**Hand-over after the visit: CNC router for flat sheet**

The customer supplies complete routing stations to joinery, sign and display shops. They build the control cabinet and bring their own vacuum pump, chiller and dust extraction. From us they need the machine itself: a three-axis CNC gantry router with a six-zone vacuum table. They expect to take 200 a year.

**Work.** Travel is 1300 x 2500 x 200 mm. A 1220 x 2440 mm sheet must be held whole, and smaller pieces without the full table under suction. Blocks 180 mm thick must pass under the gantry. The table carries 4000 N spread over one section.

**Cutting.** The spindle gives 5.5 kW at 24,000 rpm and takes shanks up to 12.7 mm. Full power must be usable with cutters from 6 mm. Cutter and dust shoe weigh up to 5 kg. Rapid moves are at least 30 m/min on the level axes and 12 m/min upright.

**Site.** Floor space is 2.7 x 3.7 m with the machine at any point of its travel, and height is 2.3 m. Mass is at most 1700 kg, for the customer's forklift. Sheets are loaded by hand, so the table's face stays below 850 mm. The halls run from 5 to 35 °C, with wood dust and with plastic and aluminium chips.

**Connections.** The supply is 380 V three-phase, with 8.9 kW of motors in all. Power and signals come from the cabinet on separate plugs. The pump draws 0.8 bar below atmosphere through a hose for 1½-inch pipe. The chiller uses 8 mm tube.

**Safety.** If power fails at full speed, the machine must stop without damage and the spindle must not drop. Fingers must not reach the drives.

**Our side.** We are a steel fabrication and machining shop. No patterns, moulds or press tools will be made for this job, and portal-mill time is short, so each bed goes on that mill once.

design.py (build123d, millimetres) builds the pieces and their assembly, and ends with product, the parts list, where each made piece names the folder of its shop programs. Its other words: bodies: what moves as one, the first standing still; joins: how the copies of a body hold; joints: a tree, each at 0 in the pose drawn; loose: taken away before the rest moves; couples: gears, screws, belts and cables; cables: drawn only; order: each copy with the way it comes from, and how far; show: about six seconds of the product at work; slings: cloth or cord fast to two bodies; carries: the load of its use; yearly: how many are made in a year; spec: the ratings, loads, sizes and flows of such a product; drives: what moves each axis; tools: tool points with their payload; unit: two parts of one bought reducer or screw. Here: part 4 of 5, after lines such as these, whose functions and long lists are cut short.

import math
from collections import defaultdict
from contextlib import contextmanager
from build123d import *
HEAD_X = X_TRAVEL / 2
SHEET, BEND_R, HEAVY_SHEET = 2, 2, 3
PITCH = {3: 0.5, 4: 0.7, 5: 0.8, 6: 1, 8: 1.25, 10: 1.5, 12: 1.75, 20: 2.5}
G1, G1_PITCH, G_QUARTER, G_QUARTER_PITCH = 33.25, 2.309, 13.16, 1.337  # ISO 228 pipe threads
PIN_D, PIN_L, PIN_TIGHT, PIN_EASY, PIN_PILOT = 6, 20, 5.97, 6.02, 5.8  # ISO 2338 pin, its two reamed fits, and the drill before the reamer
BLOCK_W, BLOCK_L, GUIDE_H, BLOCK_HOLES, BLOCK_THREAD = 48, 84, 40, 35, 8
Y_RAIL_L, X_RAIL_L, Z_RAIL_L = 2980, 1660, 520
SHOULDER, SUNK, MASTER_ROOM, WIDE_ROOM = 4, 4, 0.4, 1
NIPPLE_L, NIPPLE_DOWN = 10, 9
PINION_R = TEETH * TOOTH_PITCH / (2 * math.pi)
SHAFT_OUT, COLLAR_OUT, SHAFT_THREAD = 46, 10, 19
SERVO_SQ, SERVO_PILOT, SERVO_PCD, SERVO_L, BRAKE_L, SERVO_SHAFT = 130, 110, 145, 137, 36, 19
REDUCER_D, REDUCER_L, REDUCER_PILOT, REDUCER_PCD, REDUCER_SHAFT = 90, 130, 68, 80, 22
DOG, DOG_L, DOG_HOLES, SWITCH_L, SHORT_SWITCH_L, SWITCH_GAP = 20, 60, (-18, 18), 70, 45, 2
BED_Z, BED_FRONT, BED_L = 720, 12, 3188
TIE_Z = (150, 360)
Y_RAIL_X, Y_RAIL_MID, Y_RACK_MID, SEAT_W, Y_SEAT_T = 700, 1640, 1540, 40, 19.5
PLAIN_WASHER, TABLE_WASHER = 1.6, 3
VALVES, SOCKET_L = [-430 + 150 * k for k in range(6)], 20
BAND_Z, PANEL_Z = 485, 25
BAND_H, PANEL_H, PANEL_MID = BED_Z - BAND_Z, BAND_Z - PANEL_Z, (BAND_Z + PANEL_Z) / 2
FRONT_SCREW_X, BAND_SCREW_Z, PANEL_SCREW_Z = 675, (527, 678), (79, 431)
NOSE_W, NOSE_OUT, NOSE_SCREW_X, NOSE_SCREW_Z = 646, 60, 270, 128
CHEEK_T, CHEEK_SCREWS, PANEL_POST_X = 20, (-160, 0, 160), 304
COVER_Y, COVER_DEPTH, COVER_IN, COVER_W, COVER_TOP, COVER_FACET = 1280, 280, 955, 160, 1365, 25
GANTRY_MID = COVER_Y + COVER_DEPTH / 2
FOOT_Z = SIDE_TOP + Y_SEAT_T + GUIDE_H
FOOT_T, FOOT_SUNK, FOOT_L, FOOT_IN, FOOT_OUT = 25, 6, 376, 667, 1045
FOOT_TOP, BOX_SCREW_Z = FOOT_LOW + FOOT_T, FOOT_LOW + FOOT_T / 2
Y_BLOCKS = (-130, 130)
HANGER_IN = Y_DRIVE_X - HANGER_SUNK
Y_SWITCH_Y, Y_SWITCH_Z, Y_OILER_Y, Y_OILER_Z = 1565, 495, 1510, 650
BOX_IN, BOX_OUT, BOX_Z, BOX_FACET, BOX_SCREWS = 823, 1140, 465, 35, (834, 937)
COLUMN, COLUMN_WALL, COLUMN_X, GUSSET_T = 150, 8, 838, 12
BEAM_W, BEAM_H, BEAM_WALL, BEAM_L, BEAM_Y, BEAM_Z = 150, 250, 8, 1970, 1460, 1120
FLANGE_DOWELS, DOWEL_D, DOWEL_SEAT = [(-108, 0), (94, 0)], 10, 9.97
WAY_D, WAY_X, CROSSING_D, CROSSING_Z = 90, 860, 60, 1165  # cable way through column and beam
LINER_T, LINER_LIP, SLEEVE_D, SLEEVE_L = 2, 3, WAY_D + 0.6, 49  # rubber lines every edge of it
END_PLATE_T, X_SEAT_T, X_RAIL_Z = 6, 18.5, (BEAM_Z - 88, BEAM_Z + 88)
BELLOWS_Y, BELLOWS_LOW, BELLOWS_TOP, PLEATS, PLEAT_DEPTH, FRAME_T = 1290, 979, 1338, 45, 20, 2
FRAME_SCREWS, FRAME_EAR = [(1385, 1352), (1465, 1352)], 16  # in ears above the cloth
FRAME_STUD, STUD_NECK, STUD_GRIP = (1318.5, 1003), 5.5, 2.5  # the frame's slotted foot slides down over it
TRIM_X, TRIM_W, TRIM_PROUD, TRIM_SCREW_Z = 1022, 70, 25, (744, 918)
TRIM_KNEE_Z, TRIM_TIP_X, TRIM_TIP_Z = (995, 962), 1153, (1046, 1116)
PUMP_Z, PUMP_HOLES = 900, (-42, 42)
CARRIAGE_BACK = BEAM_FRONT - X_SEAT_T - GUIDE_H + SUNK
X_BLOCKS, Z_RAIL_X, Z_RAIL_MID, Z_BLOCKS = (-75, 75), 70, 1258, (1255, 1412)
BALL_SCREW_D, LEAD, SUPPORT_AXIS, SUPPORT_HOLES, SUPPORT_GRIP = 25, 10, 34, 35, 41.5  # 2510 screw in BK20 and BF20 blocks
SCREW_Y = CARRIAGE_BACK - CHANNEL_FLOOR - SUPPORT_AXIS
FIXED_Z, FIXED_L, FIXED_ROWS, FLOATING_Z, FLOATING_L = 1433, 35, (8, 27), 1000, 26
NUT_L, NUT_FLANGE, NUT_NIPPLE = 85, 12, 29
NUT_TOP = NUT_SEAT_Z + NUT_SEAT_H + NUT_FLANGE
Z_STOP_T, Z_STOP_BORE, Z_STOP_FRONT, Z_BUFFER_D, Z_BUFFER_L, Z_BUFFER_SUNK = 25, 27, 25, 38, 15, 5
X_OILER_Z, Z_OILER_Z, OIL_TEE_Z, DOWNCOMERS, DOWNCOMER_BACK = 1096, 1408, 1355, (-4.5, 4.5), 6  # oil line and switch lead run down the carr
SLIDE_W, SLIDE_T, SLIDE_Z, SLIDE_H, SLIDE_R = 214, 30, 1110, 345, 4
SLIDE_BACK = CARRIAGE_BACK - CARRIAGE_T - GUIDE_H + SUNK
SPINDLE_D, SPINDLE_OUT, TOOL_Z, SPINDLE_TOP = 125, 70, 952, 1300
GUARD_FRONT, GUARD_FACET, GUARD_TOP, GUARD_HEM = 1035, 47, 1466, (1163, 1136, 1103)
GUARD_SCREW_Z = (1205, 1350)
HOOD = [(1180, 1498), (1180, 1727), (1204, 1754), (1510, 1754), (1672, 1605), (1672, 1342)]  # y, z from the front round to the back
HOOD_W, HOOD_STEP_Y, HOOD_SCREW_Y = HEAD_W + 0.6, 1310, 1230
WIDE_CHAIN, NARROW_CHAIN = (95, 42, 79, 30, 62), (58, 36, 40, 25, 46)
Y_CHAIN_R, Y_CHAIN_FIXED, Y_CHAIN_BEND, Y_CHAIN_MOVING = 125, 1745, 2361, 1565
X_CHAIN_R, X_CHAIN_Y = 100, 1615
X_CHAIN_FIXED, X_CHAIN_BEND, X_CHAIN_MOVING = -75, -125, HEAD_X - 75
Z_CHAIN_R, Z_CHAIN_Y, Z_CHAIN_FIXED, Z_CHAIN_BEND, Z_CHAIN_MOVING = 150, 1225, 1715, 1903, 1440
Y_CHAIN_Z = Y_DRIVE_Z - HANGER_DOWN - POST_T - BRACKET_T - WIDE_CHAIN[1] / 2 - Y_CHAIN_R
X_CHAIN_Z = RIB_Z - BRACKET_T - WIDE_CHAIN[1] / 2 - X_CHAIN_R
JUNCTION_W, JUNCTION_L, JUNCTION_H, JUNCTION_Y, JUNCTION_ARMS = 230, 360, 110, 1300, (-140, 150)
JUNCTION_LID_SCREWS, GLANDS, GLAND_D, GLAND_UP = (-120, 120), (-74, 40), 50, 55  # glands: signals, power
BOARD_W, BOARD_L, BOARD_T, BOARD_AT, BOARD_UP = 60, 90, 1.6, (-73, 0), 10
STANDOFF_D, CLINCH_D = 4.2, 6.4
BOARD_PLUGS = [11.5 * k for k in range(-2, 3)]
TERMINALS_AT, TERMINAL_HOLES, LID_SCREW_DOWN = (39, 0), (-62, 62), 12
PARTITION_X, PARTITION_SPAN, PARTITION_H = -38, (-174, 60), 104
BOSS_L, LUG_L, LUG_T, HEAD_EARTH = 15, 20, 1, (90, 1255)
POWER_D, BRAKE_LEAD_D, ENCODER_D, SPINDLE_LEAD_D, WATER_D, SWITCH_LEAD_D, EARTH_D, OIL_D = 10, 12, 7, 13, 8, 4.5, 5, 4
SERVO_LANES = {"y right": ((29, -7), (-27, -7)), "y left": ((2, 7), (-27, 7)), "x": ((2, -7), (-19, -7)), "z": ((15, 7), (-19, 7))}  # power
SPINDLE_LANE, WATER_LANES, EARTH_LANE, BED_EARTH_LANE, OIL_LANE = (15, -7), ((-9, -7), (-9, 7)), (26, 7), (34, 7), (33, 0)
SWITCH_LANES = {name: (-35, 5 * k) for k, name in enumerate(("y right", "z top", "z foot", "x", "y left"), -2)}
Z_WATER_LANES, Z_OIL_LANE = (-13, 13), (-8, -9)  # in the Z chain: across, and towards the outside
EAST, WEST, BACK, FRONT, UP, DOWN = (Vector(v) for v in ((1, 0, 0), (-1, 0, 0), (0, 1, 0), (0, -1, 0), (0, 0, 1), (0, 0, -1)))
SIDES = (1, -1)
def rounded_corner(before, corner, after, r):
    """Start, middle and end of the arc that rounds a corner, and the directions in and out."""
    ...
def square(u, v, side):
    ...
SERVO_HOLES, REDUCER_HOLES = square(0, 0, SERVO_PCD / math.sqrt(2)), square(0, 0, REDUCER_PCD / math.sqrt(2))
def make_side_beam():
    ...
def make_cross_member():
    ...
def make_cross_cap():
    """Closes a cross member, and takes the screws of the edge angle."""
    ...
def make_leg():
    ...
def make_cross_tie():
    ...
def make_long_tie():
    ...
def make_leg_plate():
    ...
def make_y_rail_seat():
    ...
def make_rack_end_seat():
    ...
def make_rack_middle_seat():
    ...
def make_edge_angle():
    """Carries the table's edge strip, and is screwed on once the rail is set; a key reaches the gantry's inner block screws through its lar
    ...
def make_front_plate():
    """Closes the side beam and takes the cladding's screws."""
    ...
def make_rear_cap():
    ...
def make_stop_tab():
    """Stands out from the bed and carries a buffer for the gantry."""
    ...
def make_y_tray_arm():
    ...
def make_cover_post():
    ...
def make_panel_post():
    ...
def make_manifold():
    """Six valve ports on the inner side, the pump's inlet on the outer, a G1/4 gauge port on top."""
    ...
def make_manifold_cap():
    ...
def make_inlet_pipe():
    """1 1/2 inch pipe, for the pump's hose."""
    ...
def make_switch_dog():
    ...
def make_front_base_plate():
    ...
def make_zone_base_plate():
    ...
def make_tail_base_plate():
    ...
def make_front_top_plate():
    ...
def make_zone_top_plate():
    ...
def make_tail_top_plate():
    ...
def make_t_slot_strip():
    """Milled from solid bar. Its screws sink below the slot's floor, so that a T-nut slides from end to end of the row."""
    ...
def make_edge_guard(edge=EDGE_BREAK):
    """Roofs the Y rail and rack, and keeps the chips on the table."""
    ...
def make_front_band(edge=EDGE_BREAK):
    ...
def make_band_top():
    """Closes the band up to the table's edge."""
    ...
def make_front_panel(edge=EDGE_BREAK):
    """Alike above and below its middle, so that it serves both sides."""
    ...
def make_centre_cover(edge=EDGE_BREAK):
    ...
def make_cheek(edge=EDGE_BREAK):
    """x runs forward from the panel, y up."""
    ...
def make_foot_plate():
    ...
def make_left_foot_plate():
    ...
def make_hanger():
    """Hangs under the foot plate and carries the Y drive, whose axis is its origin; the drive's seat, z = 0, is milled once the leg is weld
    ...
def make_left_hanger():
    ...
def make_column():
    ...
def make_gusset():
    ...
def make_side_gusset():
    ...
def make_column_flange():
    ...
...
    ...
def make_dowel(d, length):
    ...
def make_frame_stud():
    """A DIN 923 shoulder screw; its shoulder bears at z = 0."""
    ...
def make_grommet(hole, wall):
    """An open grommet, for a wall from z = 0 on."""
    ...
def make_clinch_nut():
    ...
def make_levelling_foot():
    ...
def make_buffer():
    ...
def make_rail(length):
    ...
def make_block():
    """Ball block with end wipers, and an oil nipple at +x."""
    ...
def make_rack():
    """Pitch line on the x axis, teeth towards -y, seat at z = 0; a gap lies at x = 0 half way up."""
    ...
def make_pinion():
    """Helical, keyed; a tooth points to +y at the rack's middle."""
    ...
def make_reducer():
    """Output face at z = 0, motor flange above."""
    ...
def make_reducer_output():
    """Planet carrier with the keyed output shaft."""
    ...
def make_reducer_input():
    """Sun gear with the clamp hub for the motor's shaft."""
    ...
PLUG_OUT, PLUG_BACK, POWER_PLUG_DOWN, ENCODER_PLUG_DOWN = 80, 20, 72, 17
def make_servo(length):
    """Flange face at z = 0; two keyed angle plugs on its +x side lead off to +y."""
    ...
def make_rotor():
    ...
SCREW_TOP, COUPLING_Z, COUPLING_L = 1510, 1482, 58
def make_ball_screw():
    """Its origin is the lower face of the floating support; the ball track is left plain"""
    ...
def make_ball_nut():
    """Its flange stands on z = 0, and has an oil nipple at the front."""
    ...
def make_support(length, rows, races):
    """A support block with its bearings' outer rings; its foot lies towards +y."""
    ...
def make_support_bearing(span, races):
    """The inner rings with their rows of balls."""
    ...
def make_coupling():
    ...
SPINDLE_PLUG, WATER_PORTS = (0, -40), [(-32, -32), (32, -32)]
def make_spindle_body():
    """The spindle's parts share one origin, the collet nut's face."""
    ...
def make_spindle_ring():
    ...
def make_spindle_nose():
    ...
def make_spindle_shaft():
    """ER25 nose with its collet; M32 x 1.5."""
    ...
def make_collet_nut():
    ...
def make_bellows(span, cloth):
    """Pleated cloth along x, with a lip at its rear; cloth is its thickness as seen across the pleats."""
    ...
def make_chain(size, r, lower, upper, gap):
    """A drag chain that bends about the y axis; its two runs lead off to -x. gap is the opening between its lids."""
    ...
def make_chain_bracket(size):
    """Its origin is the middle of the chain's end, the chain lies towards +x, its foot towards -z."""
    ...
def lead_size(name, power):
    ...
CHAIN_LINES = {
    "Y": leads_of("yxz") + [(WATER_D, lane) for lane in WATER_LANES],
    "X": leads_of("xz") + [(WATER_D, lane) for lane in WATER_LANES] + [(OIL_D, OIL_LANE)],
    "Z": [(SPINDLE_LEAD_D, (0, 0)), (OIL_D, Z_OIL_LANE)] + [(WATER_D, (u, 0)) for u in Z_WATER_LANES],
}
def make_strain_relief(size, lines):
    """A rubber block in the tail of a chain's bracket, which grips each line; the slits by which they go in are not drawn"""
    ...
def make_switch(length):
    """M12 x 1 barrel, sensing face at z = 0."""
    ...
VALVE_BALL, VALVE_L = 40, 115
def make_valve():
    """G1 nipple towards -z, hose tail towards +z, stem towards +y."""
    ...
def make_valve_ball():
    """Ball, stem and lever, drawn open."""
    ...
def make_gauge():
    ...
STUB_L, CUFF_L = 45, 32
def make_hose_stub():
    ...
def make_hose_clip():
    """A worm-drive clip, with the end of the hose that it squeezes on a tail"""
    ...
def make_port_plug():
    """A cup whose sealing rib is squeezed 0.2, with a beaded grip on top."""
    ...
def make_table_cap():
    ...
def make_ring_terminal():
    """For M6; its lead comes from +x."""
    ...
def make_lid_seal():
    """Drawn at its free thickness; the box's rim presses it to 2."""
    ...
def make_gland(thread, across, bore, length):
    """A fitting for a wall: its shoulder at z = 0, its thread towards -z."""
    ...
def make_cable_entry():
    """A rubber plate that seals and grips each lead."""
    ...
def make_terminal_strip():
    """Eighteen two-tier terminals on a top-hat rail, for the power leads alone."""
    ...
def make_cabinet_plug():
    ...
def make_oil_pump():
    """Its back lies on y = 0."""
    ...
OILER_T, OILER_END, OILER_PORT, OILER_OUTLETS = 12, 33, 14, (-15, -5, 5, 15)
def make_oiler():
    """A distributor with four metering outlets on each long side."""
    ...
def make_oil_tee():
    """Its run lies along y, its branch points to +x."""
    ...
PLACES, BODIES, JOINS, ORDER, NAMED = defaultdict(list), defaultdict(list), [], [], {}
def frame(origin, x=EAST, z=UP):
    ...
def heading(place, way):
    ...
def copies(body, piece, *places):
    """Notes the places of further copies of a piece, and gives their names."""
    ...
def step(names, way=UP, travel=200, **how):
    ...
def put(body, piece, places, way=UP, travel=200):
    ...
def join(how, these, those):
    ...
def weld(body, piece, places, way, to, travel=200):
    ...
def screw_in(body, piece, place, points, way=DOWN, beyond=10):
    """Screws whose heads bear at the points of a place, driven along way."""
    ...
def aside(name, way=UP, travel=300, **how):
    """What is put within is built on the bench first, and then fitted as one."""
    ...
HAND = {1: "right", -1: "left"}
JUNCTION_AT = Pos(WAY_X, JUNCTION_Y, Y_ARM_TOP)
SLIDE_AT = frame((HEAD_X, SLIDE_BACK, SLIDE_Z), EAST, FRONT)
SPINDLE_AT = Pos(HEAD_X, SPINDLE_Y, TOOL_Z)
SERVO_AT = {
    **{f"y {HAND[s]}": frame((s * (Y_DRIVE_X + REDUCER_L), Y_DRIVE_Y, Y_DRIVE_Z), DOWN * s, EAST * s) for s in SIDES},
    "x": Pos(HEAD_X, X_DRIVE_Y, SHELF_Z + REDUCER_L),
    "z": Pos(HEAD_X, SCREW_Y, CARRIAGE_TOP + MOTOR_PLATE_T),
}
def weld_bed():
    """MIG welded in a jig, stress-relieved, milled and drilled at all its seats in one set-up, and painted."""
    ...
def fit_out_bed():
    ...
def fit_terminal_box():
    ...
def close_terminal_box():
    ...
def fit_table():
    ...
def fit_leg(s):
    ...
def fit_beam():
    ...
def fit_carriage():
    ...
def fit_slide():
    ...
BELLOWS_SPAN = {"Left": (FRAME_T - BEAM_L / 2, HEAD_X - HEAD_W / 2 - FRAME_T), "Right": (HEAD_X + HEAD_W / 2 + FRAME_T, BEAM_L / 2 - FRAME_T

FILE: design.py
def fit_gantry_covers():
    for (hand, span), owners in zip(BELLOWS_SPAN.items(), (("gantry", "carriage"), ("carriage", "gantry"))):
        for body, x, way in zip(owners, span, (EAST, WEST)):
            put(body, "Frame stud", [frame(Vector(x, *FRAME_STUD) - way * FRAME_T, UP, way)], way, 20)
        with aside(f"{hand.lower()} bellows", path=[[0, 0, 3], [0, 0, 400]]):
            bellows = put("gantry", f"{hand} bellows", [Pos(span[0], BELLOWS_Y, BELLOWS_LOW)])
            for body, x, way in zip(owners, (span[0] - FRAME_T, span[1]), (WEST, EAST)):
                join("glue", put(body, "Bellows frame", [frame((x, BELLOWS_Y, BELLOWS_LOW), BACK, EAST)], way), bellows)
        for body, x, way in zip(owners, span, (WEST, EAST)):
            screw_in(body, "Button screw M4x10", Pos(x, 0, 0), [(0, y, z) for y, z in FRAME_SCREWS], way)
    step(copies("bed", "Y chain", frame((WAY_X, Y_CHAIN_BEND, Y_CHAIN_Z), BACK)), BACK, 100)
    step(copies("gantry", "X chain", frame((X_CHAIN_BEND, X_CHAIN_Y, X_CHAIN_Z), WEST)), WEST, 100)
    step(copies("carriage", "Z chain", frame((HEAD_X, Z_CHAIN_Y, Z_CHAIN_BEND), UP, FRONT)), UP, 100)
    flank = HOOD_W / 2 + SHEET
    with aside("hood", WEST, 250):
        hood = put("carriage", "Hood", [Pos(HEAD_X, *HOOD[0])])
        weld("carriage", "Hood side", [frame((HEAD_X - flank, *HOOD[0]), BACK, EAST)], WEST, hood)
        weld("carriage", "Hood lug", [frame((HEAD_X + HOOD_W / 2, y, z), BACK, WEST) for y, z in DOOR_SCREWS], EAST, hood, 20)
    put("carriage", "Hood door", [frame((HEAD_X + flank, *HOOD[0]), FRONT, WEST)], EAST, 100)
    for s, spots in zip(SIDES, (HOOD_SCREWS + DOOR_SCREWS, HOOD_SCREWS)):
        screw_in("carriage", "Button screw M5x10", Pos(HEAD_X + s * flank, 0, 0), [(0, y, z) for y, z in spots], WEST * s)
    put("slide", "Spindle cover", [Pos(HEAD_X, GUARD_FRONT, GUARD_TOP)], FRONT, 250)
    for s in SIDES:
        out = EAST * s
        side = lambda x, z: frame((s * x, GANTRY_MID, z), out)
        screw_in("slide", "Button screw M5x10", SLIDE_AT, [(s * (SLIDE_W / 2 + SHEET), z - SLIDE_Z, SLIDE_T / 2) for z in GUARD_SCREW_Z], -out)
        with aside(f"{HAND[s]} foot box", out, 350):
            weld("gantry", "Foot box ledge", [side(COVER_IN, FOOT_TOP)], UP, put("gantry", "Foot box", [side(BOX_IN, BOX_Z)]))
        with aside(f"{HAND[s]} end cover", out):
            weld("gantry", "End cover lid", [side(COVER_IN, COVER_TOP - SHEET)], UP, put("gantry", "End cover", [side(COVER_IN, COVER_Z)]))
        faces = {end: frame((s * TRIM_X, GANTRY_MID + end * (COVER_DEPTH / 2 + TRIM_PROUD), COVER_Z), EAST * end, FRONT * end) for end in SIDES}
        with aside(f"{HAND[s]} trim", out):
            bar = put("gantry", "Trim bar", [side(COVER_IN + COVER_W, TRIM_TIP_Z[0])])
            for end, face in faces.items():
                arm = weld("gantry", "Left trim arm" if end == s else "Right trim arm", [face], BACK * end, bar)
                weld("gantry", "Trim spacer", [face * Pos(0, z - COVER_Z, SHEET) for z in TRIM_SCREW_Z], FRONT * end, arm, 40)
        for end, face in faces.items():
            screw_in("gantry", "Button screw M8x35", face, [(0, z - COVER_Z, 0) for z in TRIM_SCREW_Z], UP)
            spots = [(s * x, end * (FOOT_L / 2 + SHEET), 0) for x in BOX_SCREWS]
            screw_in("gantry", "Button screw M5x10", Pos(0, GANTRY_MID, BOX_SCREW_Z), spots, FRONT * end)


def fit_cladding():
    for s in SIDES:
        panel, cheek_x = frame((0, 0, PANEL_MID), EAST * s, UP * s), (NOSE_W + CHEEK_T) / 2
        with aside(f"{HAND[s]} front panel", FRONT):
            put("bed", "Front panel", [panel])
            put("bed", "Cheek", [frame((s * cheek_x, 0, PANEL_MID), FRONT, WEST)], FRONT)
            screw_in("bed", "Button screw M6x12", panel, [(cheek_x, SHEET, v) for v in CHEEK_SCREWS], FRONT)
        screw_in("bed", "Button screw M6x12", panel, [(PANEL_POST_X, 0, z - PANEL_MID) for z in TIE_Z], BACK)
    with aside("front band", FRONT):
        weld("bed", "Band top", [Pos(0, SHEET, BED_Z - 0.5 - SHEET)], UP, put("bed", "Front band", [Pos(0, 0, BAND_Z + 0.5)]))
    screw_in("bed", "Button screw M8x10", Pos(), [(s * FRONT_SCREW_X, 0, z) for s in SIDES for z in BAND_SCREW_Z + PANEL_SCREW_Z], BACK)
    put("bed", "Centre cover", [Pos(0, -NOSE_OUT, PANEL_Z)], FRONT)
    screw_in("bed", "Button screw M10x20", Pos(), [(s * NOSE_SCREW_X, -NOSE_OUT, NOSE_SCREW_Z) for s in SIDES], BACK)
    for piece, y in (("Signal plug", 1040), ("Cabinet plug", 700)):
        put("bed", piece, [Pos(330, y, 0)], UP, 20)


weld_bed()
fit_out_bed()
for hand_side in SIDES:
    fit_leg(hand_side)
fit_terminal_box()
fit_table()
fit_beam()
fit_carriage()
fit_slide()
fit_gantry_covers()
close_terminal_box()
fit_cladding()


# ---------------------------------------------------------------- cables, hoses and oil lines
def spot(place, *local):
    return tuple((place * Pos(*local)).position)


def lay(d, finish, corners):
    """A line through corners (body, point[, bend radius]); it bends at three diameters unless a radius is given."""
    points, through = [Vector(c[1]) for c in corners], []
    for k, (body, _, *radius) in enumerate(corners):
        before, after = points[max(k - 1, 0)], points[min(k + 1, len(points) - 1)]
        if (points[k] - before).cross(after - points[k]).length < 1e-6:
            marks = [(points[k], (after - before).normalized())]
        else:
            start, _, end, a, b = rounded_corner(before, points[k], after, radius[0] if radius else 3.2 * d)
            marks = [(start, a), (end, b)]
        for point, way in marks:
            if not through or (point - Vector(through[-1][1])).dot(way) > 1:
                through.append([body, [round(v, 1) for v in point], [round(v, 3) for v in way]])
    return {"d": d, "finish": finish, "through": through}


def hang(d, finish, points):
    """A stiff conduit that swings through the points."""
    points = [Vector(p) for p in points]
    ways = [(b - a).normalized() for a, b in zip(points, points[1:])]
    ways = [ways[0], *((a + b).normalized() for a, b in zip(ways, ways[1:])), ways[-1]]
    return {"d": d, "finish": finish, "through": [["bed", list(p), [round(v, 3) for v in way]] for p, way in zip(points, ways)]}


def on(body, *points):
    return [(body, p) for p in points]


def to_foot(u, v):
    x, r = WAY_X + u, Y_CHAIN_R - v
    low, high = Y_CHAIN_Z - r, Y_CHAIN_Z + r
    return [("bed", (x, Y_CHAIN_FIXED - 50, low)), ("bed", (x, Y_CHAIN_BEND + r, low), r), ("bed", (x, Y_CHAIN_BEND + r, high), r), ("gantry", (x, Y_CHAIN_MOVING, high))]


def to_column(u, v):
    return to_foot(u, v) + [("gantry", (WAY_X + u, BEAM_Y - v, Y_CHAIN_Z + Y_CHAIN_R - v), 58 + v)]


RISER_X = X_CHAIN_MOVING + 148


def to_hood(u, v):
    x, y, r = WAY_X + u, X_CHAIN_Y + u, X_CHAIN_R - v
    low, high = X_CHAIN_Z - r, X_CHAIN_Z + r
    beam = [("gantry", (x, BEAM_Y - v, low), 58 + v), ("gantry", (x, y, low), 75 + u), ("gantry", (X_CHAIN_BEND - r, y, low), r), ("gantry", (X_CHAIN_BEND - r, y, high), r)]
    return to_column(u, v) + beam + [("carriage", (X_CHAIN_MOVING, y, high)), ("carriage", (RISER_X + v, y, high), 50 + v)]


def entry(u, v):
    return on("bed", spot(JUNCTION_AT, u, JUNCTION_L / 2 - 25, WINDOW_UP + v))


POWER_LANES = sorted([power for power, _ in SERVO_LANES.values()] + [SPINDLE_LANE, EARTH_LANE, BED_EARTH_LANE])


def terminal(u, v):
    """Each power lead fans out to terminals of its own."""
    x = TERMINALS_AT[0] + 15 * (POWER_LANES.index((u, v)) - len(POWER_LANES) // 2)
    return on("bed", *(spot(JUNCTION_AT, x, y, WINDOW_UP + v) for y in (23, 45))) + entry(u, v)


def past_terminals(u, v):
    """An encoder lead crosses the box uncut, on the signal side of the partition."""
    across, up = u - SERVO_LANES["x"][1][0] + 4, GLAND_UP + v
    way = [(GLANDS[0] + across, -JUNCTION_L / 2 - 20, up), (GLANDS[0] + across, -140, up), (PARTITION_X - 14 + across, PARTITION_SPAN[1], up), (u, 110, up)]
    return on("bed", *(spot(JUNCTION_AT, *p) for p in way)) + entry(u, v)


def from_signal_plug(lead):
    """The lead with its run through the signal conduit put before it."""
    conduit = [[body, point, [-w for w in along]] for body, point, along in reversed(conduits()[0]["through"])]
    return {**lead, "through": conduit[:-1] + lead["through"]}


def servo_lead(name, power, u, v):
    down = POWER_PLUG_DOWN if power else ENCODER_PLUG_DOWN
    x, y, z = plug = spot(SERVO_AT[name], PLUG_OUT, PLUG_BACK, SERVO_L + BRAKE_L * (name == "z") - down)
    if name == "y right":
        turn, high = BEAM_Y + (29 if power else 40), Y_CHAIN_Z + Y_CHAIN_R - v
        over = [] if power else [(WAY_X + u, turn, 500), (x, turn, 500)]
        way = to_foot(u, v) + on("gantry", (WAY_X + u, turn, high), *over, (x, y + 55, z), plug)
    elif name == "y left":
        high, drop = (CROSSING_Z + 8, BEAM_Y - v) if power else (CROSSING_Z - 4, BEAM_Y + v)
        way = to_column(u, v) + on("gantry", (WAY_X + u, BEAM_Y - v, high), (-WAY_X, drop, high), (-WAY_X, drop, z), (x, drop, z), plug)
    else:
        lane, riser = X_CHAIN_Y + u, RISER_X + v - 16 * (not power)
        rise = [(riser, lane, z), (x, y + 50, z)] if name == "x" else [(riser, lane, 1575 if power else 1600), (x, 1500, z)]
        aside_of_power = [] if power else [(RISER_X + v, lane, 1390), (riser, lane, 1450)]
        way = to_hood(u, v) + on("carriage", *aside_of_power, *([(x, lane, z)] if power and name == "x" else rise), plug)
    if power:
        return lay(lead_size(name, power), "orange rubber", terminal(u, v) + way)
    return from_signal_plug(lay(ENCODER_D, "green rubber", past_terminals(u, v) + way))


def over_z_chain(u, v, start):
    x, r = HEAD_X + u, Z_CHAIN_R + v
    rear, front, top = Z_CHAIN_Y + r, Z_CHAIN_Y - r, Z_CHAIN_BEND + r
    return [("carriage", (x, rear, start)), ("carriage", (x, rear, top), r), ("carriage", (x, front, top), r)] + on("slide", (x, front, Z_CHAIN_MOVING), (x, front, 1386))


def spindle_line(d, finish, start, u, v, across, end):
    x, y = HEAD_X + across, X_CHAIN_Y + u
    hood = on("carriage", (RISER_X + v, y, 1400), (x, y, 1520), (x, y, 1610))
    return lay(d, finish, start + to_hood(u, v) + hood + over_z_chain(across, 0, 1610) + on("slide", (*end[:2], end[2] + 16), end))


def switch_lead(name, x_plug, u, v):
    x, y, z = tail = NAMED[f"{name} switch"]
    riser, lane, beside = RISER_X + v, X_CHAIN_Y + u, math.copysign(WAY_X - 5, x)
    to_y_switch = on("gantry", (beside, y, 545), (beside, y, z), tail)
    if name == "y right":
        way = to_column(u, v) + on("gantry", (WAY_X + u, BEAM_Y - v, 545)) + to_y_switch
    elif name == "y left":
        across = [(WAY_X + u, BEAM_Y - v, CROSSING_Z - 14), (14 - WAY_X, BEAM_Y - v, CROSSING_Z - 14), (14 - WAY_X, BEAM_Y - v, 545)]
        way = to_column(u, v) + on("gantry", *across) + to_y_switch
    elif name == "x":
        way = to_hood(u, v) + on("carriage", (riser, lane, 1380), (x, y, 1380), tail)
    elif name == "z top":
        way = to_hood(u, v) + on("carriage", (riser, lane, z), (riser, y + 55, z), (x, y + 25, z), tail)
    else:
        down, back = HEAD_X + DOWNCOMERS[1], CARRIAGE_BACK + DOWNCOMER_BACK
        shelf = [(riser, lane, 1372), (riser, 1500, 1342), (riser, 1390, 1342), (down, 1375, 1340), (down, back, 1340)]
        way = to_hood(u, v) + on("carriage", *shelf, (down, back, z + 55), (down, y + 20, z + 25), (x, y + 20, z), tail)
    plug = on("bed", *(spot(JUNCTION_AT, BOARD_AT[0] + x_plug, BOARD_L / 2 + out, BOARD_UP + BOARD_T + 2.5) for out in (-5, 30)))
    return lay(SWITCH_LEAD_D, "grey rubber", plug + entry(u, v) + way)


def vacuum_hoses():
    """Valves from the front: right front, left front, right middle, left middle, right rear, left rear."""
    hoses = []
    for k, (valve, stub) in enumerate(zip(PLACES["Zone valve"], PLACES["Hose stub"])):
        (x0, y0, z0), (x1, y1, z1) = spot(valve, 0, 0, VALVE_L), spot(stub, 0, 0, -STUB_L)
        middle = [(x1, y0, z0), (x1, y1, z0)] if abs(y1 - y0) > 500 else [(x1, y0, z0), (x1, y1, z1 - 150)]
        hoses.append(lay(32, "light grey plastic", on("bed", (x0, y0, z0), *middle, (x1, y1, z1))))
    return hoses


def oil_lines():
    """The pump feeds all twelve blocks and the ball nut; the racks are greased by hand, and the lines' clips are not drawn"""
    line = lambda corners: lay(OIL_D, "#d9c58a plastic", corners)
    lines, x, y = [], HANGER_IN - OILER_T / 2, BEAM_Y + COLUMN / 2
    behind = GANTRY_MID + FOOT_L / 2 + 14
    feed = lambda s: [(s * x, behind, 780), (s * x, behind, Y_OILER_Z), (s * x, Y_OILER_Y + OILER_END, Y_OILER_Z)]
    flank, low = COLUMN_X + COLUMN / 2 + 22, FOOT_TOP + 16
    beside = [(COLUMN_X + 32, y + 55, PUMP_Z), (flank, y + 55, PUMP_Z), (flank, y - 20, 935), (flank, y - 143, 935), (flank + 13, y - 143, low), (flank + 13, behind, low), (x, behind, low)]
    lines.append(lay(OIL_D, "red plastic", on("gantry", *beside, *feed(1)[1:])))
    across = [(COLUMN_X - 32, y + 35, PUMP_Z), (690, y + 35, PUMP_Z), (690, y + 5, 1015), (-690, y + 5, 1015), (-690, y + 35, 930), (-x, y + 35, PUMP_Z)]
    lines.append(line(on("gantry", *across, *feed(-1))))
    for s in SIDES:
        for u, v in zip(OILER_OUTLETS, Y_BLOCKS):
            end = -math.copysign(1, v)
            nipple = Vector(s * Y_RAIL_X, GANTRY_MID + v + end * (BLOCK_L / 2 + NIPPLE_L), FOOT_Z - NIPPLE_DOWN)
            outlet = Vector(s * x, Y_OILER_Y + u, Y_OILER_Z - OILER_PORT)
            lines.append(line(on("gantry", outlet, outlet + DOWN * 24, (s * 755, 1465 + u, 636), nipple + BACK * end * 28, nipple)))
    oiler_y, u, down = CARRIAGE_BACK + DOWNCOMER_BACK, OIL_LANE[0], HEAD_X + DOWNCOMERS[0]
    start = on("gantry", (COLUMN_X + 32, y + 35, PUMP_Z), (WAY_X + u, y + 35, PUMP_Z), (WAY_X + u, X_CHAIN_Y + u, 980), (WAY_X + u, X_CHAIN_Y + u, X_CHAIN_Z - X_CHAIN_R))
    head = [(RISER_X, X_CHAIN_Y + u, 1370), (HEAD_X + 40, X_CHAIN_Y + u, 1370), (HEAD_X + 54, 1520, OIL_TEE_Z), (HEAD_X + 54, oiler_y, OIL_TEE_Z), (down + OILER_PORT, oiler_y, OIL_TEE_Z)]
    lines.append(line(start + to_hood(*OIL_LANE)[-4:] + on("carriage", *head)))
    lines.append(line(on("carriage", (down, oiler_y, OIL_TEE_Z - OILER_PORT), (down, oiler_y, X_OILER_Z + OILER_PORT))))
    for s in SIDES:
        for z, up in zip(X_RAIL_Z, (-1, 1)):
            nipple = (HEAD_X + s * (X_BLOCKS[1] - BLOCK_L / 2 - NIPPLE_L), CARRIAGE_BACK - SUNK + NIPPLE_DOWN, z)
            way = [(HEAD_X + s * OILER_OUTLETS[-1], oiler_y, X_OILER_Z + up * rise) for rise in (OILER_PORT, 25)]
            lines.append(line(on("carriage", *way, (HEAD_X + s * 9, *nipple[1:]), nipple)))
    # On from the tee through the Z chain to the distributor under the spindle cover, whose lines go back through the slide.
    front = SLIDE_BACK - SLIDE_T - OILER_T / 2
    port = lambda k, *xs: [(HEAD_X + x, front, Z_OILER_Z + OILER_OUTLETS[k]) for x in xs]
    rise = on("carriage", (down, oiler_y, OIL_TEE_Z + OILER_PORT), (down, oiler_y, 1420))
    lines.append(line(rise + over_z_chain(*Z_OIL_LANE, 1500) + on("slide", (HEAD_X - 50, 1140, 1386), *port(2, -50, -OILER_PORT))))
    for s in SIDES:
        for (z, end), k, wide in zip(Z_NIPPLES, (1, 0), (Z_RAIL_X + 26, Z_RAIL_X)):
            x, y, turn = HEAD_X + s * Z_RAIL_X, SLIDE_BACK - SUNK + NIPPLE_DOWN, z + end * OIL_TURN
            lines.append(line(on("slide", *port(k, s * OILER_PORT, s * wide), (x, front - 14, turn), (x, y, turn), (x, y, z))))
    z = NUT_TOP - NUT_FLANGE / 2
    lines.append(line(on("slide", *port(2, OILER_PORT, 45), (HEAD_X + 45, front - 30, 1390), (HEAD_X, front - 30, z), (HEAD_X, SCREW_Y - NUT_NIPPLE, z))))
    return lines


def conduits():
    """The conduits for signals and for power, stowed as for delivery, with their plugs under the bed. The upper loop then stands in the
    gantry's way: it is laid along the floor to plug it in, before any axis can move. Their ribs are left smooth"""
    upper = [(850, 930, 280), (1023, 860, 350), (1148, 860, 372), (1225, 860, 445), (1238, 860, 555), (1190, 860, 686), (1104, 860, 768), (995, 860, 794), (899, 860, 772),
             (813, 860, 712), (800, 890, 580), (785, 950, 415), (660, 1040, 360), (540, 1075, 200), (450, 1050, 50)]
    lower = [(950, 975, 212), (1050, 950, 212), (1146, 950, 250), (1176, 950, 306), (1160, 950, 366), (1113, 950, 416), (1048, 950, 453), (920, 880, 470),
             (800, 760, 390), (660, 700, 330), (530, 700, 150), (440, 700, 42)]
    lines = []
    for d, u, way, plug in zip((47, 42), GLANDS, (upper, lower), PLACES["Signal plug"] + PLACES["Cabinet plug"]):
        gland = [spot(JUNCTION_AT, u, -JUNCTION_L / 2 - out, GLAND_UP) for out in (30, 50)]
        lines.append(hang(d, "black plastic", gland + way + [spot(plug, 20, 0, 28), spot(plug, 0, 0, 28)]))
    return lines


def feeders():
    """The power cores from their gland to the terminal strip, and the control lead to the switch board."""
    inside = lambda d, u, end: lay(d, "black rubber", on("bed", *(spot(JUNCTION_AT, *p) for p in ((u, -JUNCTION_L / 2 - 30, GLAND_UP), (u, -140, GLAND_UP), (end[0], end[1] - 25, end[2]), end))))
    control = inside(6, GLANDS[0] - 14, (BOARD_AT[0], 5 - BOARD_L / 2, BOARD_UP + BOARD_T + 3.2))
    return [inside(22, GLANDS[1], (TERMINALS_AT[0], -23, WINDOW_UP)), from_signal_plug(control)]


def earth_leads():
    """From the terminal rail to the bed and to the beam, and from the beam to the head."""
    bed, beam, onward, head = ([spot(lug, LUG_L + out, 0, 3.6) for out in (25, 0)] for lug in PLACES["Ring terminal"])
    u, v = EARTH_LANE
    (x, _, z), low = entry(*BED_EARTH_LANE)[0][1], X_CHAIN_Z - X_CHAIN_R + v
    y, flank = X_CHAIN_Y + u, head[0][0] + 3
    ways = [
        terminal(*BED_EARTH_LANE) + on("bed", (x, bed[0][1], z), (x, *bed[0][1:]), *bed),
        terminal(u, v) + to_column(u, v) + [("gantry", (WAY_X + u, BEAM_Y - v, low), 58 + v)] + on("gantry", (WAY_X + u, beam[0][1], low), (WAY_X + u, *beam[0][1:]), *beam),
        on("gantry", *onward[::-1], (500, y, low + 15), (440, y, low)) + to_hood(u, v)[-4:] + on("carriage", (RISER_X + v, y, 1400), (flank, y, 1440), (flank, y, head[0][2]), *head),
    ]
    return [lay(EARTH_D, "#a8b820 plastic", way) for way in ways]


def all_lines():
    top = SPINDLE_TOP - TOOL_Z
    lines = [servo_lead(name, power, *lane) for name, pair in SERVO_LANES.items() for power, lane in zip((True, False), pair)]
    lines.append(spindle_line(SPINDLE_LEAD_D, "orange rubber", terminal(*SPINDLE_LANE), *SPINDLE_LANE, 0, spot(SPINDLE_AT, *SPINDLE_PLUG, top + 28)))
    for (u, v), across, union, port in zip(WATER_LANES, Z_WATER_LANES, PLACES["Water union"], WATER_PORTS):
        _, y, z = start = spot(union, 0, 0, -14)
        lines.append(spindle_line(WATER_D, "blue plastic", on("bed", start, (WAY_X + u, y, z), (WAY_X + u, y + 55, Y_CHAIN_Z - Y_CHAIN_R + v)), u, v, across, spot(SPINDLE_AT, *port, top + 22)))
    lines += [switch_lead(name, x, *lane) for (name, lane), x in zip(SWITCH_LANES.items(), BOARD_PLUGS)]
    return lines + earth_leads() + vacuum_hoses() + oil_lines() + conduits() + feeders()


# ---------------------------------------------------------------- assembly
def placed(piece, shape):
    return [place * shape for place in PLACES[piece]]


if __name__ == "__main__":
    assembly = Compound(children=[
        *placed("Left bellows", make_bellows(BELLOWS_SPAN["Left"], 1.5)),  # Left bellows
        *placed("Right bellows", make_bellows(BELLOWS_SPAN["Right"], 4)),  # Right bellows
        *placed("Side beam", make_side_beam()),  # Side beam
        *placed("Leg", make_leg()),  # Leg
        *placed("Leg plate", make_leg_plate()),  # Leg plate
        *placed("Long tie", make_long_tie()),  # Long tie
        *placed("Cross tie", make_cross_tie()),  # Cross tie
        *placed("Cross member", make_cross_member()),  # Cross member
        *placed("Cross cap", make_cross_cap()),  # Cross cap
        *placed("Y rail seat", make_y_rail_seat()),  # Y rail seat
        *placed("Rack end seat", make_rack_end_seat()),  # Rack end seat
        *placed("Rack middle seat", make_rack_middle_seat()),  # Rack middle seat
        *placed("Edge angle", make_edge_angle()),  # Edge angle
        *placed("Front plate", make_front_plate()),  # Front plate
        *placed("Rear cap", make_rear_cap()),  # Rear cap
        *placed("Stop tab", make_stop_tab()),  # Stop tab
        *placed("Y tray arm", make_y_tray_arm()),  # Y tray arm
        *placed("Cover post", make_cover_post()),  # Cover post
        *placed("Panel post", make_panel_post()),  # Panel post
        *placed("Earth boss", make_ring(6, 16, BOSS_L)),  # Earth boss
        *placed("Manifold", make_manifold()),  # Manifold
        *placed("Manifold cap", make_manifold_cap()),  # Manifold cap
        *placed("Inlet pipe", make_inlet_pipe()),  # Inlet pipe
        *placed("Valve socket", make_ring(G1, 42, SOCKET_L)),  # Valve socket
        *placed("Levelling foot", make_levelling_foot()),  # Levelling foot
        *placed("Foot nut", make_nut(20, 30, 10)),  # Foot nut
        *placed("Buffer", make_buffer()),  # Buffer
        *placed("Y rail", make_rail(Y_RAIL_L)),  # Y rail
        *placed("Guide block", make_block()),  # Guide block
        *placed("Rack", make_rack()),  # Rack
        *placed("Pin", make_dowel(PIN_D, PIN_L)),  # Pin
        *placed("Switch dog", make_switch_dog()),  # Switch dog
        *placed("Zone valve", make_valve()),  # Zone valve
        *placed("Valve ball", make_valve_ball()),  # Valve ball
        *placed("Hose clip", make_hose_clip()),  # Hose clip
        *placed("Vacuum gauge", make_gauge()),  # Vacuum gauge
        *placed("Ring terminal", make_ring_terminal()),  # Ring terminal
        *placed("Y chain tray", make_y_chain_tray()),  # Y chain tray
        *placed("Water union", make_gland(16, 21, 8, 20)),  # Water union
        *placed("Water union nut", make_nut(16, 21, 6)),  # Water union nut
        *placed("Y chain end", make_chain_bracket(WIDE_CHAIN)),  # Y chain end
        *placed("Y strain relief", make_strain_relief(WIDE_CHAIN, CHAIN_LINES["Y"])),  # Y strain relief
        *placed("Foot plate", make_foot_plate()),  # Foot plate
        *placed("Left foot plate", make_left_foot_plate()),  # Left foot plate
        *placed("Foot sleeve", make_ring(WAY_D - 2 * LINER_T, SLEEVE_D, FOOT_T)),  # Foot sleeve
        *placed("Column", make_column()),  # Column
        *placed("Gusset", make_gusset()),  # Gusset
        *placed("Side gusset", make_side_gusset()),  # Side gusset
        *placed("Column flange", make_column_flange()),  # Column flange
        *placed("Hanger", make_hanger()),  # Hanger
        *placed("Left hanger", make_left_hanger()),  # Left hanger
        *placed("Inner cover", make_inner_cover()),  # Inner cover
        *placed("Oil distributor", make_oiler()),  # Oil distributor
        *placed("Oil tee", make_oil_tee()),  # Oil tee
        *placed("Proximity switch", make_switch(SWITCH_L)),  # Proximity switch
        *placed("Short proximity switch", make_switch(SHORT_SWITCH_L)),  # Short proximity switch
        *placed("Switch nut", make_nut(12, 18, 6)),  # Switch nut
        *placed("Y chain arm", make_y_chain_arm()),  # Y chain arm
        *placed("Oil pump", make_oil_pump()),  # Oil pump
        *placed("Drive plate", make_drive_plate()),  # Drive plate
        *placed("Reducer input", make_reducer_input()),  # Reducer input
        *placed("Reducer output", make_reducer_output()),  # Reducer output
        *placed("Reducer", make_reducer()),  # Reducer
        *placed("Pinion", make_pinion()),  # Pinion
        *placed("Pinion washer", make_pinion_washer()),  # Pinion washer
        *placed("Pinion guard", make_pinion_guard()),  # Pinion guard
        *placed("Servo", make_servo(SERVO_L)),  # Servo
        *placed("Servo rotor", make_rotor()),  # Servo rotor
        *placed("Washer M8", make_ring(8.4, 16, PLAIN_WASHER)),  # Washer M8
        *placed("Terminal box", make_terminal_box()),  # Terminal box
        *placed("Box partition", make_box_partition()),  # Box partition
        *placed("Standoff", make_ring(3, STANDOFF_D, BOARD_UP)),  # Standoff
        *placed("Clinch nut", make_clinch_nut()),  # Clinch nut
        *placed("Terminal strip", make_terminal_strip()),  # Terminal strip
        *placed("Switch board", make_switch_board()),  # Switch board
        *placed("Conduit gland", make_gland(GLAND_D, 62, 42, 30)),  # Conduit gland
        *placed("Conduit gland nut", make_nut(GLAND_D, 60, 6)),  # Conduit gland nut
        *placed("Cable entry", make_cable_entry()),  # Cable entry
        *placed("Front base plate", make_front_base_plate()),  # Front base plate
        *placed("Front top plate", make_front_top_plate()),  # Front top plate
        *placed("Hose stub", make_hose_stub()),  # Hose stub
        *placed("Wide washer", make_ring(6.4, 17, TABLE_WASHER)),  # Wide washer
        *placed("Table cap", make_table_cap()),  # Table cap

        *placed("Port plug", make_port_plug()),  # Port plug
        *placed("Zone base plate", make_zone_base_plate()),  # Zone base plate
        *placed("Zone top plate", make_zone_top_plate()),  # Zone top plate
        *placed("Tail base plate", make_tail_base_plate()),  # Tail base plate
        *placed("Tail top plate", make_tail_top_plate()),  # Tail top plate
        *placed("Edge guard", make_edge_guard()),  # Edge guard
        *placed("T slot strip", make_t_slot_strip()),  # T slot strip
        *placed("Beam", make_beam()),  # Beam
        *placed("Diaphragm", make_diaphragm()),  # Diaphragm
        *placed("Diaphragm grommet", make_grommet(CROSSING_D, END_PLATE_T)),  # Diaphragm grommet
        *placed("Beam grommet", make_grommet(WAY_D, BEAM_WALL)),  # Beam grommet
        *placed("Cable sleeve", make_ring(WAY_D - 2 * LINER_T, SLEEVE_D, SLEEVE_L)),  # Cable sleeve
        *placed("Beam end plate", make_beam_end_plate()),  # Beam end plate
        *placed("Beam pad", make_beam_pad()),  # Beam pad
        *placed("Tray lug", make_tray_lug()),  # Tray lug
        *placed("X rail seat", make_x_rail_seat()),  # X rail seat
        *placed("X stop", make_x_stop()),  # X stop
        *placed("X tray arm", make_x_tray_arm()),  # X tray arm
        *placed("X rail", make_rail(X_RAIL_L)),  # X rail
        *placed("X chain tray", make_x_chain_tray()),  # X chain tray
        *placed("X chain end", make_chain_bracket(WIDE_CHAIN)),  # X chain end
        *placed("X strain relief", make_strain_relief(WIDE_CHAIN, CHAIN_LINES["X"])),  # X strain relief
        *placed("Bellows tray", make_bellows_tray()),  # Bellows tray
        *placed("Dowel", make_dowel(DOWEL_D, 30)),  # Dowel
        *placed("Carriage", make_carriage()),  # Carriage
        *placed("Shelf", make_shelf()),  # Shelf
        *placed("Shelf rib", make_shelf_rib()),  # Shelf rib
        *placed("Rack cover", make_rack_cover()),  # Rack cover
        *placed("X chain arm", make_x_chain_arm()),  # X chain arm
        *placed("Z rail", make_rail(Z_RAIL_L)),  # Z rail
        *placed("Ball screw", make_ball_screw()),  # Ball screw
        *placed("Ball nut", make_ball_nut()),  # Ball nut
        *placed("Nut seat", make_nut_seat()),  # Nut seat
        *placed("Z stop", make_z_stop()),  # Z stop
        *placed("Z buffer", make_ring(Z_STOP_BORE, Z_BUFFER_D + 0.4, Z_BUFFER_L)),  # Z buffer
        *placed("Fixed support", make_support(FIXED_L, FIXED_ROWS, (11, 24))),  # Fixed support
        *placed("Fixed bearing", make_support_bearing((0, FIXED_L), (11, 24))),  # Fixed bearing
        *placed("Bearing nut", make_nut(20, 30, 10)),  # Bearing nut
        *placed("Floating support", make_support(FLOATING_L, [FLOATING_L / 2], [FLOATING_L / 2])),  # Floating support
        *placed("Floating bearing", make_support_bearing((6, 20), [FLOATING_L / 2])),  # Floating bearing
        *placed("Coupling", make_coupling()),  # Coupling
        *placed("Z motor plate", make_z_motor_plate()),  # Z motor plate
        *placed("Z chain post", make_z_chain_post()),  # Z chain post
        *placed("Z chain end", make_chain_bracket(NARROW_CHAIN)),  # Z chain end
        *placed("Z strain relief", make_strain_relief(NARROW_CHAIN, CHAIN_LINES["Z"])),  # Z strain relief
        *placed("Brake servo", make_servo(SERVO_L + BRAKE_L)),  # Brake servo
        *placed("Brake servo rotor", make_rotor()),  # Brake servo rotor
        *placed("Slide", make_slide()),  # Slide
        *placed("Clamp saddle", make_clamp_saddle()),  # Clamp saddle
        *placed("Spindle body", make_spindle_body()),  # Spindle body
        *placed("Spindle ring", make_spindle_ring()),  # Spindle ring
        *placed("Spindle nose", make_spindle_nose()),  # Spindle nose
        *placed("Spindle shaft", make_spindle_shaft()),  # Spindle shaft
        *placed("Collet nut", make_collet_nut()),  # Collet nut
        *placed("Clamp cap", make_clamp_cap()),  # Clamp cap
        *placed("Z chain arm", make_z_chain_arm()),  # Z chain arm
        *placed("Bellows frame", make_bellows_frame()),  # Bellows frame
        *placed("Frame stud", make_frame_stud()),  # Frame stud
        *placed("Hood", make_hood()),  # Hood
        *placed("Hood side", make_hood_side()),  # Hood side
        *placed("Hood door", make_hood_door()),  # Hood door
        *placed("Hood lug", make_hood_lug()),  # Hood lug
        *placed("Y chain", make_chain(WIDE_CHAIN, Y_CHAIN_R, Y_CHAIN_BEND - Y_CHAIN_FIXED, Y_CHAIN_BEND - Y_CHAIN_MOVING, 36)),  # Y chain
        *placed("X chain", make_chain(WIDE_CHAIN, X_CHAIN_R, X_CHAIN_FIXED - X_CHAIN_BEND, X_CHAIN_MOVING - X_CHAIN_BEND, 36)),  # X chain
        *placed("Z chain", make_chain(NARROW_CHAIN, Z_CHAIN_R, Z_CHAIN_BEND - Z_CHAIN_FIXED, Z_CHAIN_BEND - Z_CHAIN_MOVING, 1.5)),  # Z chain
        *placed("Spindle cover", make_spindle_cover()),  # Spindle cover
        *placed("Foot box", make_foot_box()),  # Foot box
        *placed("Foot box ledge", make_foot_box_ledge()),  # Foot box ledge
        *placed("End cover", make_end_cover()),  # End cover
        *placed("End cover lid", make_end_cover_lid()),  # End cover lid
        *placed("Trim bar", make_trim_bar()),  # Trim bar
        *placed("Left trim arm", make_left_trim_arm()),  # Left trim arm
        *placed("Trim spacer", make_trim_spacer()),  # Trim spacer
        *placed("Right trim arm", make_right_trim_arm()),  # Right trim arm
        *placed("Terminal box lid", make_terminal_box_lid()),  # Terminal box lid
        *placed("Lid seal", make_lid_seal()),  # Lid seal
        *placed("Front panel", make_front_panel()),  # Front panel
        *placed("Cheek", make_cheek()),  # Cheek
        *placed("Front band", make_front_band()),  # Front band
        *placed("Band top", make_band_top()),  # Band top
        *placed("Centre cover", make_centre_cover()),  # Centre cover
        *placed("Cabinet plug", make_cabinet_plug()),  # Cabinet plug
        *placed("Signal plug", make_cabinet_plug()),  # Signal plug
        *placed("Button screw M4x10", make_button_screw(4, 10)),  # Button screw M4x10
        *placed("Button screw M5x10", make_button_screw(5, 10)),  # Button screw M5x10
        *placed("Button screw M6x12", make_button_screw(6, 12)),  # Button screw M6x12
        *placed("Button screw M6x16", make_button_screw(6, 16)),  # Button screw M6x16
        *placed("Button screw M8x10", make_button_screw(8, 10)),  # Button screw M8x10
        *placed("Button screw M8x16", make_button_screw(8, 16)),  # Button screw M8x16
        *placed("Button screw M8x35", make_button_screw(8, 35)),  # Button screw M8x35
        *placed("Button screw M10x20", make_button_screw(10, 20)),  # Button screw M10x20
        *placed("Cap screw M3x6", make_cap_screw(3, 6)),  # Cap screw M3x6
        *placed("Cap screw M5x16", make_cap_screw(5, 16)),  # Cap screw M5x16
        *placed("Cap screw M5x20", make_cap_screw(5, 20)),  # Cap screw M5x20
        *placed("Cap screw M5x25", make_cap_screw(5, 25)),  # Cap screw M5x25
        *placed("Cap screw M6x20", make_cap_screw(6, 20)),  # Cap screw M6x20
        *placed("Cap screw M6x25", make_cap_screw(6, 25)),  # Cap screw M6x25
        *placed("Cap screw M6x30", make_cap_screw(6, 30)),  # Cap screw M6x30
        *placed("Cap screw M6x55", make_cap_screw(6, 55)),  # Cap screw M6x55
        *placed("Cap screw M8x25", make_cap_screw(8, 25)),  # Cap screw M8x25
        *placed("Cap screw M8x35", make_cap_screw(8, 35)),  # Cap screw M8x35
        *placed("Cap screw M8x40", make_cap_screw(8, 40)),  # Cap screw M8x40
        *placed("Cap screw M8x55", make_cap_screw(8, 55)),  # Cap screw M8x55
        *placed("Cap screw M12x35", make_cap_screw(12, 35)),  # Cap screw M12x35
        *placed("Countersunk screw M5x12", make_countersunk_screw(5, 12)),  # Countersunk screw M5x12
        *placed("Countersunk screw M8x20", make_countersunk_screw(8, 20)),  # Countersunk screw M8x20
    ])


# ---------------------------------------------------------------- the product
WHITE, BLUE, BLACK = "#ecedee paint", "#4aa6e3 paint", "blackened steel"
MADE = {
    ("mild steel S235", WHITE): [
        "Side beam", "Cross member", "Leg", "Cross tie", "Long tie", "Leg plate", "Y rail seat", "Rack end seat", "Edge angle", "Front plate", "Rear cap", "Stop tab",
        "Y tray arm", "Cover post", "Panel post", "Manifold", "Manifold cap", "Inlet pipe", "Cheek", "Foot plate", "Hanger", "Column", "Gusset", "Side gusset",
        "Column flange", "Beam", "Diaphragm", "Beam pad", "Beam end plate", "X rail seat", "Rack middle seat", "X stop", "Tray lug", "X tray arm",
        "Y chain arm", "X chain arm", "Z chain post", "Z chain arm", "Cross cap", "Left foot plate", "Left hanger"],
    ("mild steel S235", "zinc steel"): ["Switch dog", "Pinion washer"],
    ("mild steel S235", BLUE): ["Inner cover", "Trim spacer", "Hood lug"],
    ("steel DC01", WHITE): ["Front panel", "Y chain tray", "X chain tray", "Terminal box", "Terminal box lid", "Box partition"],
    ("steel DC01", BLUE): [
        "Front band", "Band top", "Centre cover", "Edge guard", "Bellows tray", "Rack cover", "End cover", "End cover lid", "Foot box", "Foot box ledge", "Left trim arm", "Right trim arm",
        "Trim bar", "Hood", "Hood side", "Hood door", "Spindle cover"],
    ("steel DC01", BLACK): ["Bellows frame"],
    ("aluminium 6061-T6", "aluminium"): ["Drive plate", "Pinion guard", "Carriage", "Shelf", "Shelf rib", "Z motor plate", "Nut seat", "Slide", "Clamp saddle", "Clamp cap", "Z stop", "T slot strip"],
    ("PVC", "white plastic"): ["Front base plate", "Zone base plate", "Tail base plate"],
    ("PVC", "#3a3a3c plastic"): ["Front top plate", "Zone top plate"],
    ("PVC", "#9ea8b4 plastic"): ["Tail top plate"],
    ("FR4", "green plastic"): ["Switch board"],
}
STANDARDS = {"Cap screw": "ISO4762", "Button screw": "ISO7380", "Countersunk screw": "ISO10642"}


def thread(d, start, end, male=False, pitch=None, at=((0, 0),)):
    return [{"male": male, "d": d, "pitch": pitch or PITCH[d], "from": [u, v, start], "to": [u, v, end]} for u, v in at]


def bought(name, finish, grams, material="steel", threads=()):
    return {"bought": name, "finish": finish, "grams": grams, "material": material, **({"threads": threads} if threads else {})}


GUIDE = "linear guide, size 25: HGR25 rail with HGH25CA ball blocks"
RACK_SET = "helical rack and pinion set, module 1.5, 30 teeth, hardened and ground"
REDUCER = "planetary reducer 5:1, frame 90, 100 N m, with clamp hub for the motor shaft"
SERVO = "AC servo motor 850 W 380 V 3.5 A, 5.4 N m, 1500 rpm, with encoder"
BRAKE_SERVO = "AC servo motor 850 W 380 V 3.5 A, 5.4 N m, 1500 rpm, with encoder and 24 V spring brake"
BALL_SCREW = "ball screw 25 x 10 with flanged nut, ends machined"
FIXED_SUPPORT = "bearing block BK20 with paired angular-contact ball bearings"
FLOATING_SUPPORT = "bearing block BF20 with radial ball bearing"
SPINDLE = "water-cooled spindle motor 5.5 kW 380 V 12 A, 24000 rpm, 125 mm, ER25"
VALVE = "ball valve G1 with hose tail and lever"
CHAINS = {axis: f"{chain} with end brackets and strain relief" for axis, chain in
          zip("YXZ", ("drag chain 30 x 79 R125", "drag chain 30 x 79 R100", "closed drag chain 25 x 40 R150"))}
SWITCH = "inductive proximity sensor M12, 24 V NPN, normally closed, 4 mm on steel and aluminium alike"
BOUGHT = {
    **{name: {"bought": f"{STANDARDS[kind]} {size}", "finish": BLACK} for name in PLACES for kind, _, size in [name.rpartition(" ")] if kind in STANDARDS},
    "Washer M8": {"bought": "ISO7089 M8"},
    "Foot nut": {"bought": "ISO4035 M20"},
    "Switch nut": {"bought": "ISO4035 M12x1"},
    "Cap screw M12x35": {"bought": "ISO4762 M12x35", "finish": "zinc steel"},
    "Dowel": {"bought": "ISO2338 10x30"},
    "Pin": {"bought": f"ISO2338 {PIN_D}x{PIN_L}"},
    "Frame stud": bought("shoulder screw M4 x 2.5, DIN 923", "zinc steel", 2, threads=thread(4, 0, -6, True)),
    "Standoff": {"bought": "STANDOFF M3x10"},
    "Clinch nut": {"bought": "CLINCH M5"},
    "Wide washer": bought("heavy plain washer 6.4 x 17 x 3, DIN 7349", "zinc steel", 5),
    "Levelling foot": bought("levelling foot M20, 70 mm, 15 kN", "zinc steel", 600, threads=thread(20, 26, 110, True)),
    "Buffer": bought("conical buffer 40 x 30 of polyurethane rubber, 90 Shore A, 55 J, on a steel base with M8 stud", "black rubber", 55, "rubber", thread(8, 0, -13, True)),
    "Z buffer": bought("buffer ring 38 x 27 x 15 of polyurethane rubber, 90 Shore A", "black rubber", 10, "rubber"),
    "Y rail": bought(GUIDE, "steel", 9370),
    "X rail": bought(GUIDE, "steel", 5140),
    "Z rail": bought(GUIDE, "steel", 1480),
    "Guide block": bought(GUIDE, "steel", 510, threads=thread(6, GUIDE_H, GUIDE_H - BLOCK_THREAD, at=square(0, 0, BLOCK_HOLES))),
    "Rack": bought(RACK_SET, BLACK, 3900),
    "Pinion": bought(RACK_SET, "steel", 320),
    "Reducer": bought(REDUCER, "aluminium", 2300, "aluminium", thread(6, 0, 12, at=REDUCER_HOLES) + thread(8, REDUCER_L, REDUCER_L - 18, at=SERVO_HOLES)),
    "Reducer output": bought(REDUCER, "steel", 900, threads=thread(8, -SHAFT_OUT, SHAFT_THREAD - SHAFT_OUT)),
    "Reducer input": bought(REDUCER, "steel", 400),
    "Servo": bought(SERVO, "black paint", 3900),
    "Servo rotor": bought(SERVO, "steel", 1600),
    "Brake servo": bought(BRAKE_SERVO, "black paint", 5700),
    "Brake servo rotor": bought(BRAKE_SERVO, "steel", 1800),
    "Ball screw": bought(BALL_SCREW, "steel", 1750, threads=thread(20, FIXED_Z + FIXED_L - 2 - FLOATING_Z, COUPLING_Z - 1 - FLOATING_Z, True, 1)),
    "Ball nut": bought(BALL_SCREW, "steel", 560),
    "Fixed support": bought(FIXED_SUPPORT, BLACK, 950),
    "Bearing nut": bought("precision lock nut M20 x 1 with brass-tipped set screw", BLACK, 40, threads=thread(20, 0, 10, pitch=1)),
    "Fixed bearing": bought(FIXED_SUPPORT, "steel", 140),
    "Floating support": bought(FLOATING_SUPPORT, BLACK, 720),
    "Floating bearing": bought(FLOATING_SUPPORT, "steel", 60),
    "Coupling": bought("clamp coupling 44 x 58, bores 17 and 19, 20 N m", "aluminium", 190, "aluminium"),
    "Spindle body": bought(SPINDLE, "stainless steel", 14500, "stainless steel"),
    "Spindle ring": bought(SPINDLE, BLACK, 600),
    "Spindle nose": bought(SPINDLE, "#ece4cc plastic", 400, "PA6"),
    "Spindle shaft": bought(SPINDLE, "steel", 4200, threads=thread(32, 6, 24, True, 1.5)),
    "Collet nut": bought("collet nut ER25", BLACK, 100, threads=thread(32, 21, 6, pitch=1.5)),
    "Left bellows": bought("pleated bellows, 45 folds, coated fabric", "black fabric", 900, "fabric"),
    "Right bellows": bought("pleated bellows, 45 folds, coated fabric", "black fabric", 900, "fabric"),
    "Y chain": bought(CHAINS["Y"], "black plastic", 2100, "PA6-GF30"),
    "X chain": bought(CHAINS["X"], "black plastic", 1300, "PA6-GF30"),
    "Z chain": bought(CHAINS["Z"], "black plastic", 1100, "PA6-GF30"),
    **{f"{axis} chain end": bought(name, "black plastic", 55, "PA6-GF30") for axis, name in CHAINS.items()},
    **{f"{axis} strain relief": bought(name, "black rubber", 22 if axis == "Z" else 38, "rubber") for axis, name in CHAINS.items()},
    "Foot sleeve": bought("rubber sleeve 90 x 2, cut to 25", "black rubber", 18, "rubber"),
    "Beam grommet": bought("open rubber grommet, hole 90, wall 8", "black rubber", 15, "rubber"),
    "Diaphragm grommet": bought("open rubber grommet, hole 60, wall 6", "black rubber", 9, "rubber"),
    "Cable sleeve": bought("rubber sleeve 90 x 2, cut to 49", "black rubber", 36, "rubber"),
    "Proximity switch": bought(f"{SWITCH}, {SWITCH_L} long", "chrome", 30, "brass", thread(12, 0, SWITCH_L - 4, True, 1)),
    "Short proximity switch": bought(f"{SWITCH}, {SHORT_SWITCH_L} long", "chrome", 22, "brass", thread(12, 0, SHORT_SWITCH_L - 4, True, 1)),
    "Valve socket": bought("weld-on half socket G1, EN 10241", WHITE, 70, "mild steel S235", thread(G1, SOCKET_L, 0, pitch=G1_PITCH)),
    "Zone valve": bought(VALVE, "light grey plastic", 130, "PVC", thread(G1, 0, -12, True, G1_PITCH)),
    "Valve ball": bought(VALVE, "red plastic", 45, "PVC"),
    "Vacuum gauge": bought("vacuum gauge 63 mm, G1/4", "stainless steel", 140, "stainless steel", thread(G_QUARTER, 0, -10, True, G_QUARTER_PITCH)),
    "Hose stub": bought("flanged PVC hose tail, 25 mm", "light grey plastic", 30, "PVC"),
    "Port plug": bought("rubber port plug 30 with beaded grip", "#b4d334 rubber", 6, "rubber"),
    "Table cap": bought("rubber hole cap 22, flush", "#3a3a3c plastic", 2, "rubber"),
    "Hose clip": bought("worm-drive hose clip 25 to 40", "stainless steel", 25, "stainless steel"),
    "Earth boss": bought("weld-on earthing boss M6, 16 x 15", "steel", 20, "mild steel S235", thread(6, BOSS_L, 0)),
    "Ring terminal": bought("crimp ring terminal M6 for 6 mm2", "copper", 3, "copper"),
    "Lid seal": bought("self-adhesive foam strip 10 x 3", "black rubber", 1, "foam"),
    "Conduit gland": bought("conduit gland M50", "black plastic", 70, "PA6", thread(GLAND_D, 0, -14, True, 1.5)),
    "Conduit gland nut": bought("lock nut M50 x 1.5", "black plastic", 8, "PA6", thread(GLAND_D, 0, 6, pitch=1.5)),
    "Water union": bought("bulkhead union M16 for 8 mm tube", "brass", 45, "brass", thread(16, 0, -14, True, 1)),
    "Water union nut": bought("lock nut M16 x 1", "brass", 9, "brass", thread(16, 0, 6, pitch=1)),
    "Cable entry": bought("rubber multi-cable grommet plate with strain relief", "black rubber", 45, "rubber"),
    "Terminal strip": bought("terminal block strip on DIN rail, 18 two-tier ways with earth terminals and screen clamps, 500 V 32 A", "grey plastic", 300, "PA6"),
    "Cabinet plug": bought("heavy-duty modular connector plug, keyed, 500 V: 3 poles 40 A, 18 poles 16 A, and earth", "grey paint", 480, "aluminium"),
    "Signal plug": bought("heavy-duty modular connector plug, keyed, 24 V: four screened inserts of 6 poles, and 12 plain poles", "grey paint", 480, "aluminium"),
    "Oil pump": bought("hand oil pump with reservoir", "aluminium", 380, "aluminium"),
    "Oil distributor": bought("oil distributor with metering outlets", "brass", 140, "brass"),
    "Oil tee": bought("three-way junction for 4 mm oil line", "brass", 45, "brass"),
}


def slide(name, on_body, moves, at, axis, travel, chain):
    """The range is the controller's, with a limit switch and then a buffer beyond each end."""
    return {"name": name, "type": "slide", "on": on_body, "moves": moves, "at": at, "axis": axis, "range": travel, "flexes": f"{chain} chain-1"}


def shaft(name, on_body, place, way=UP, **more):
    return {"name": name, "type": "hinge", "on": on_body, "moves": name, "at": spot(place, 0, 0, 0), "axis": [round(v) for v in heading(place, way)], **more}


RACK_DRIVES = {"y right": ("gantry", BACK), "y left": ("gantry", BACK), "x": ("carriage", EAST)}
RATIO, EFFICIENCY, SERVO_TORQUE = 5, 0.92, (5.4, 13.8)  # N m, rated and peak
RACK_FORCE = [round(1000 * torque * RATIO * EFFICIENCY / PINION_R, -1) for torque in SERVO_TORQUE]
SCREW_FORCE = [round(2000 * math.pi * torque * EFFICIENCY / LEAD, -1) for torque in SERVO_TORQUE]

product = {
    "name": "CNC gantry router 1325",
    "yearly": 200,
    "pieces": {
        **{name: {"folder": name.lower().replace(" ", "_"), "material": material, "finish": finish} for (material, finish), names in MADE.items() for name in names},
        **BOUGHT,
    },
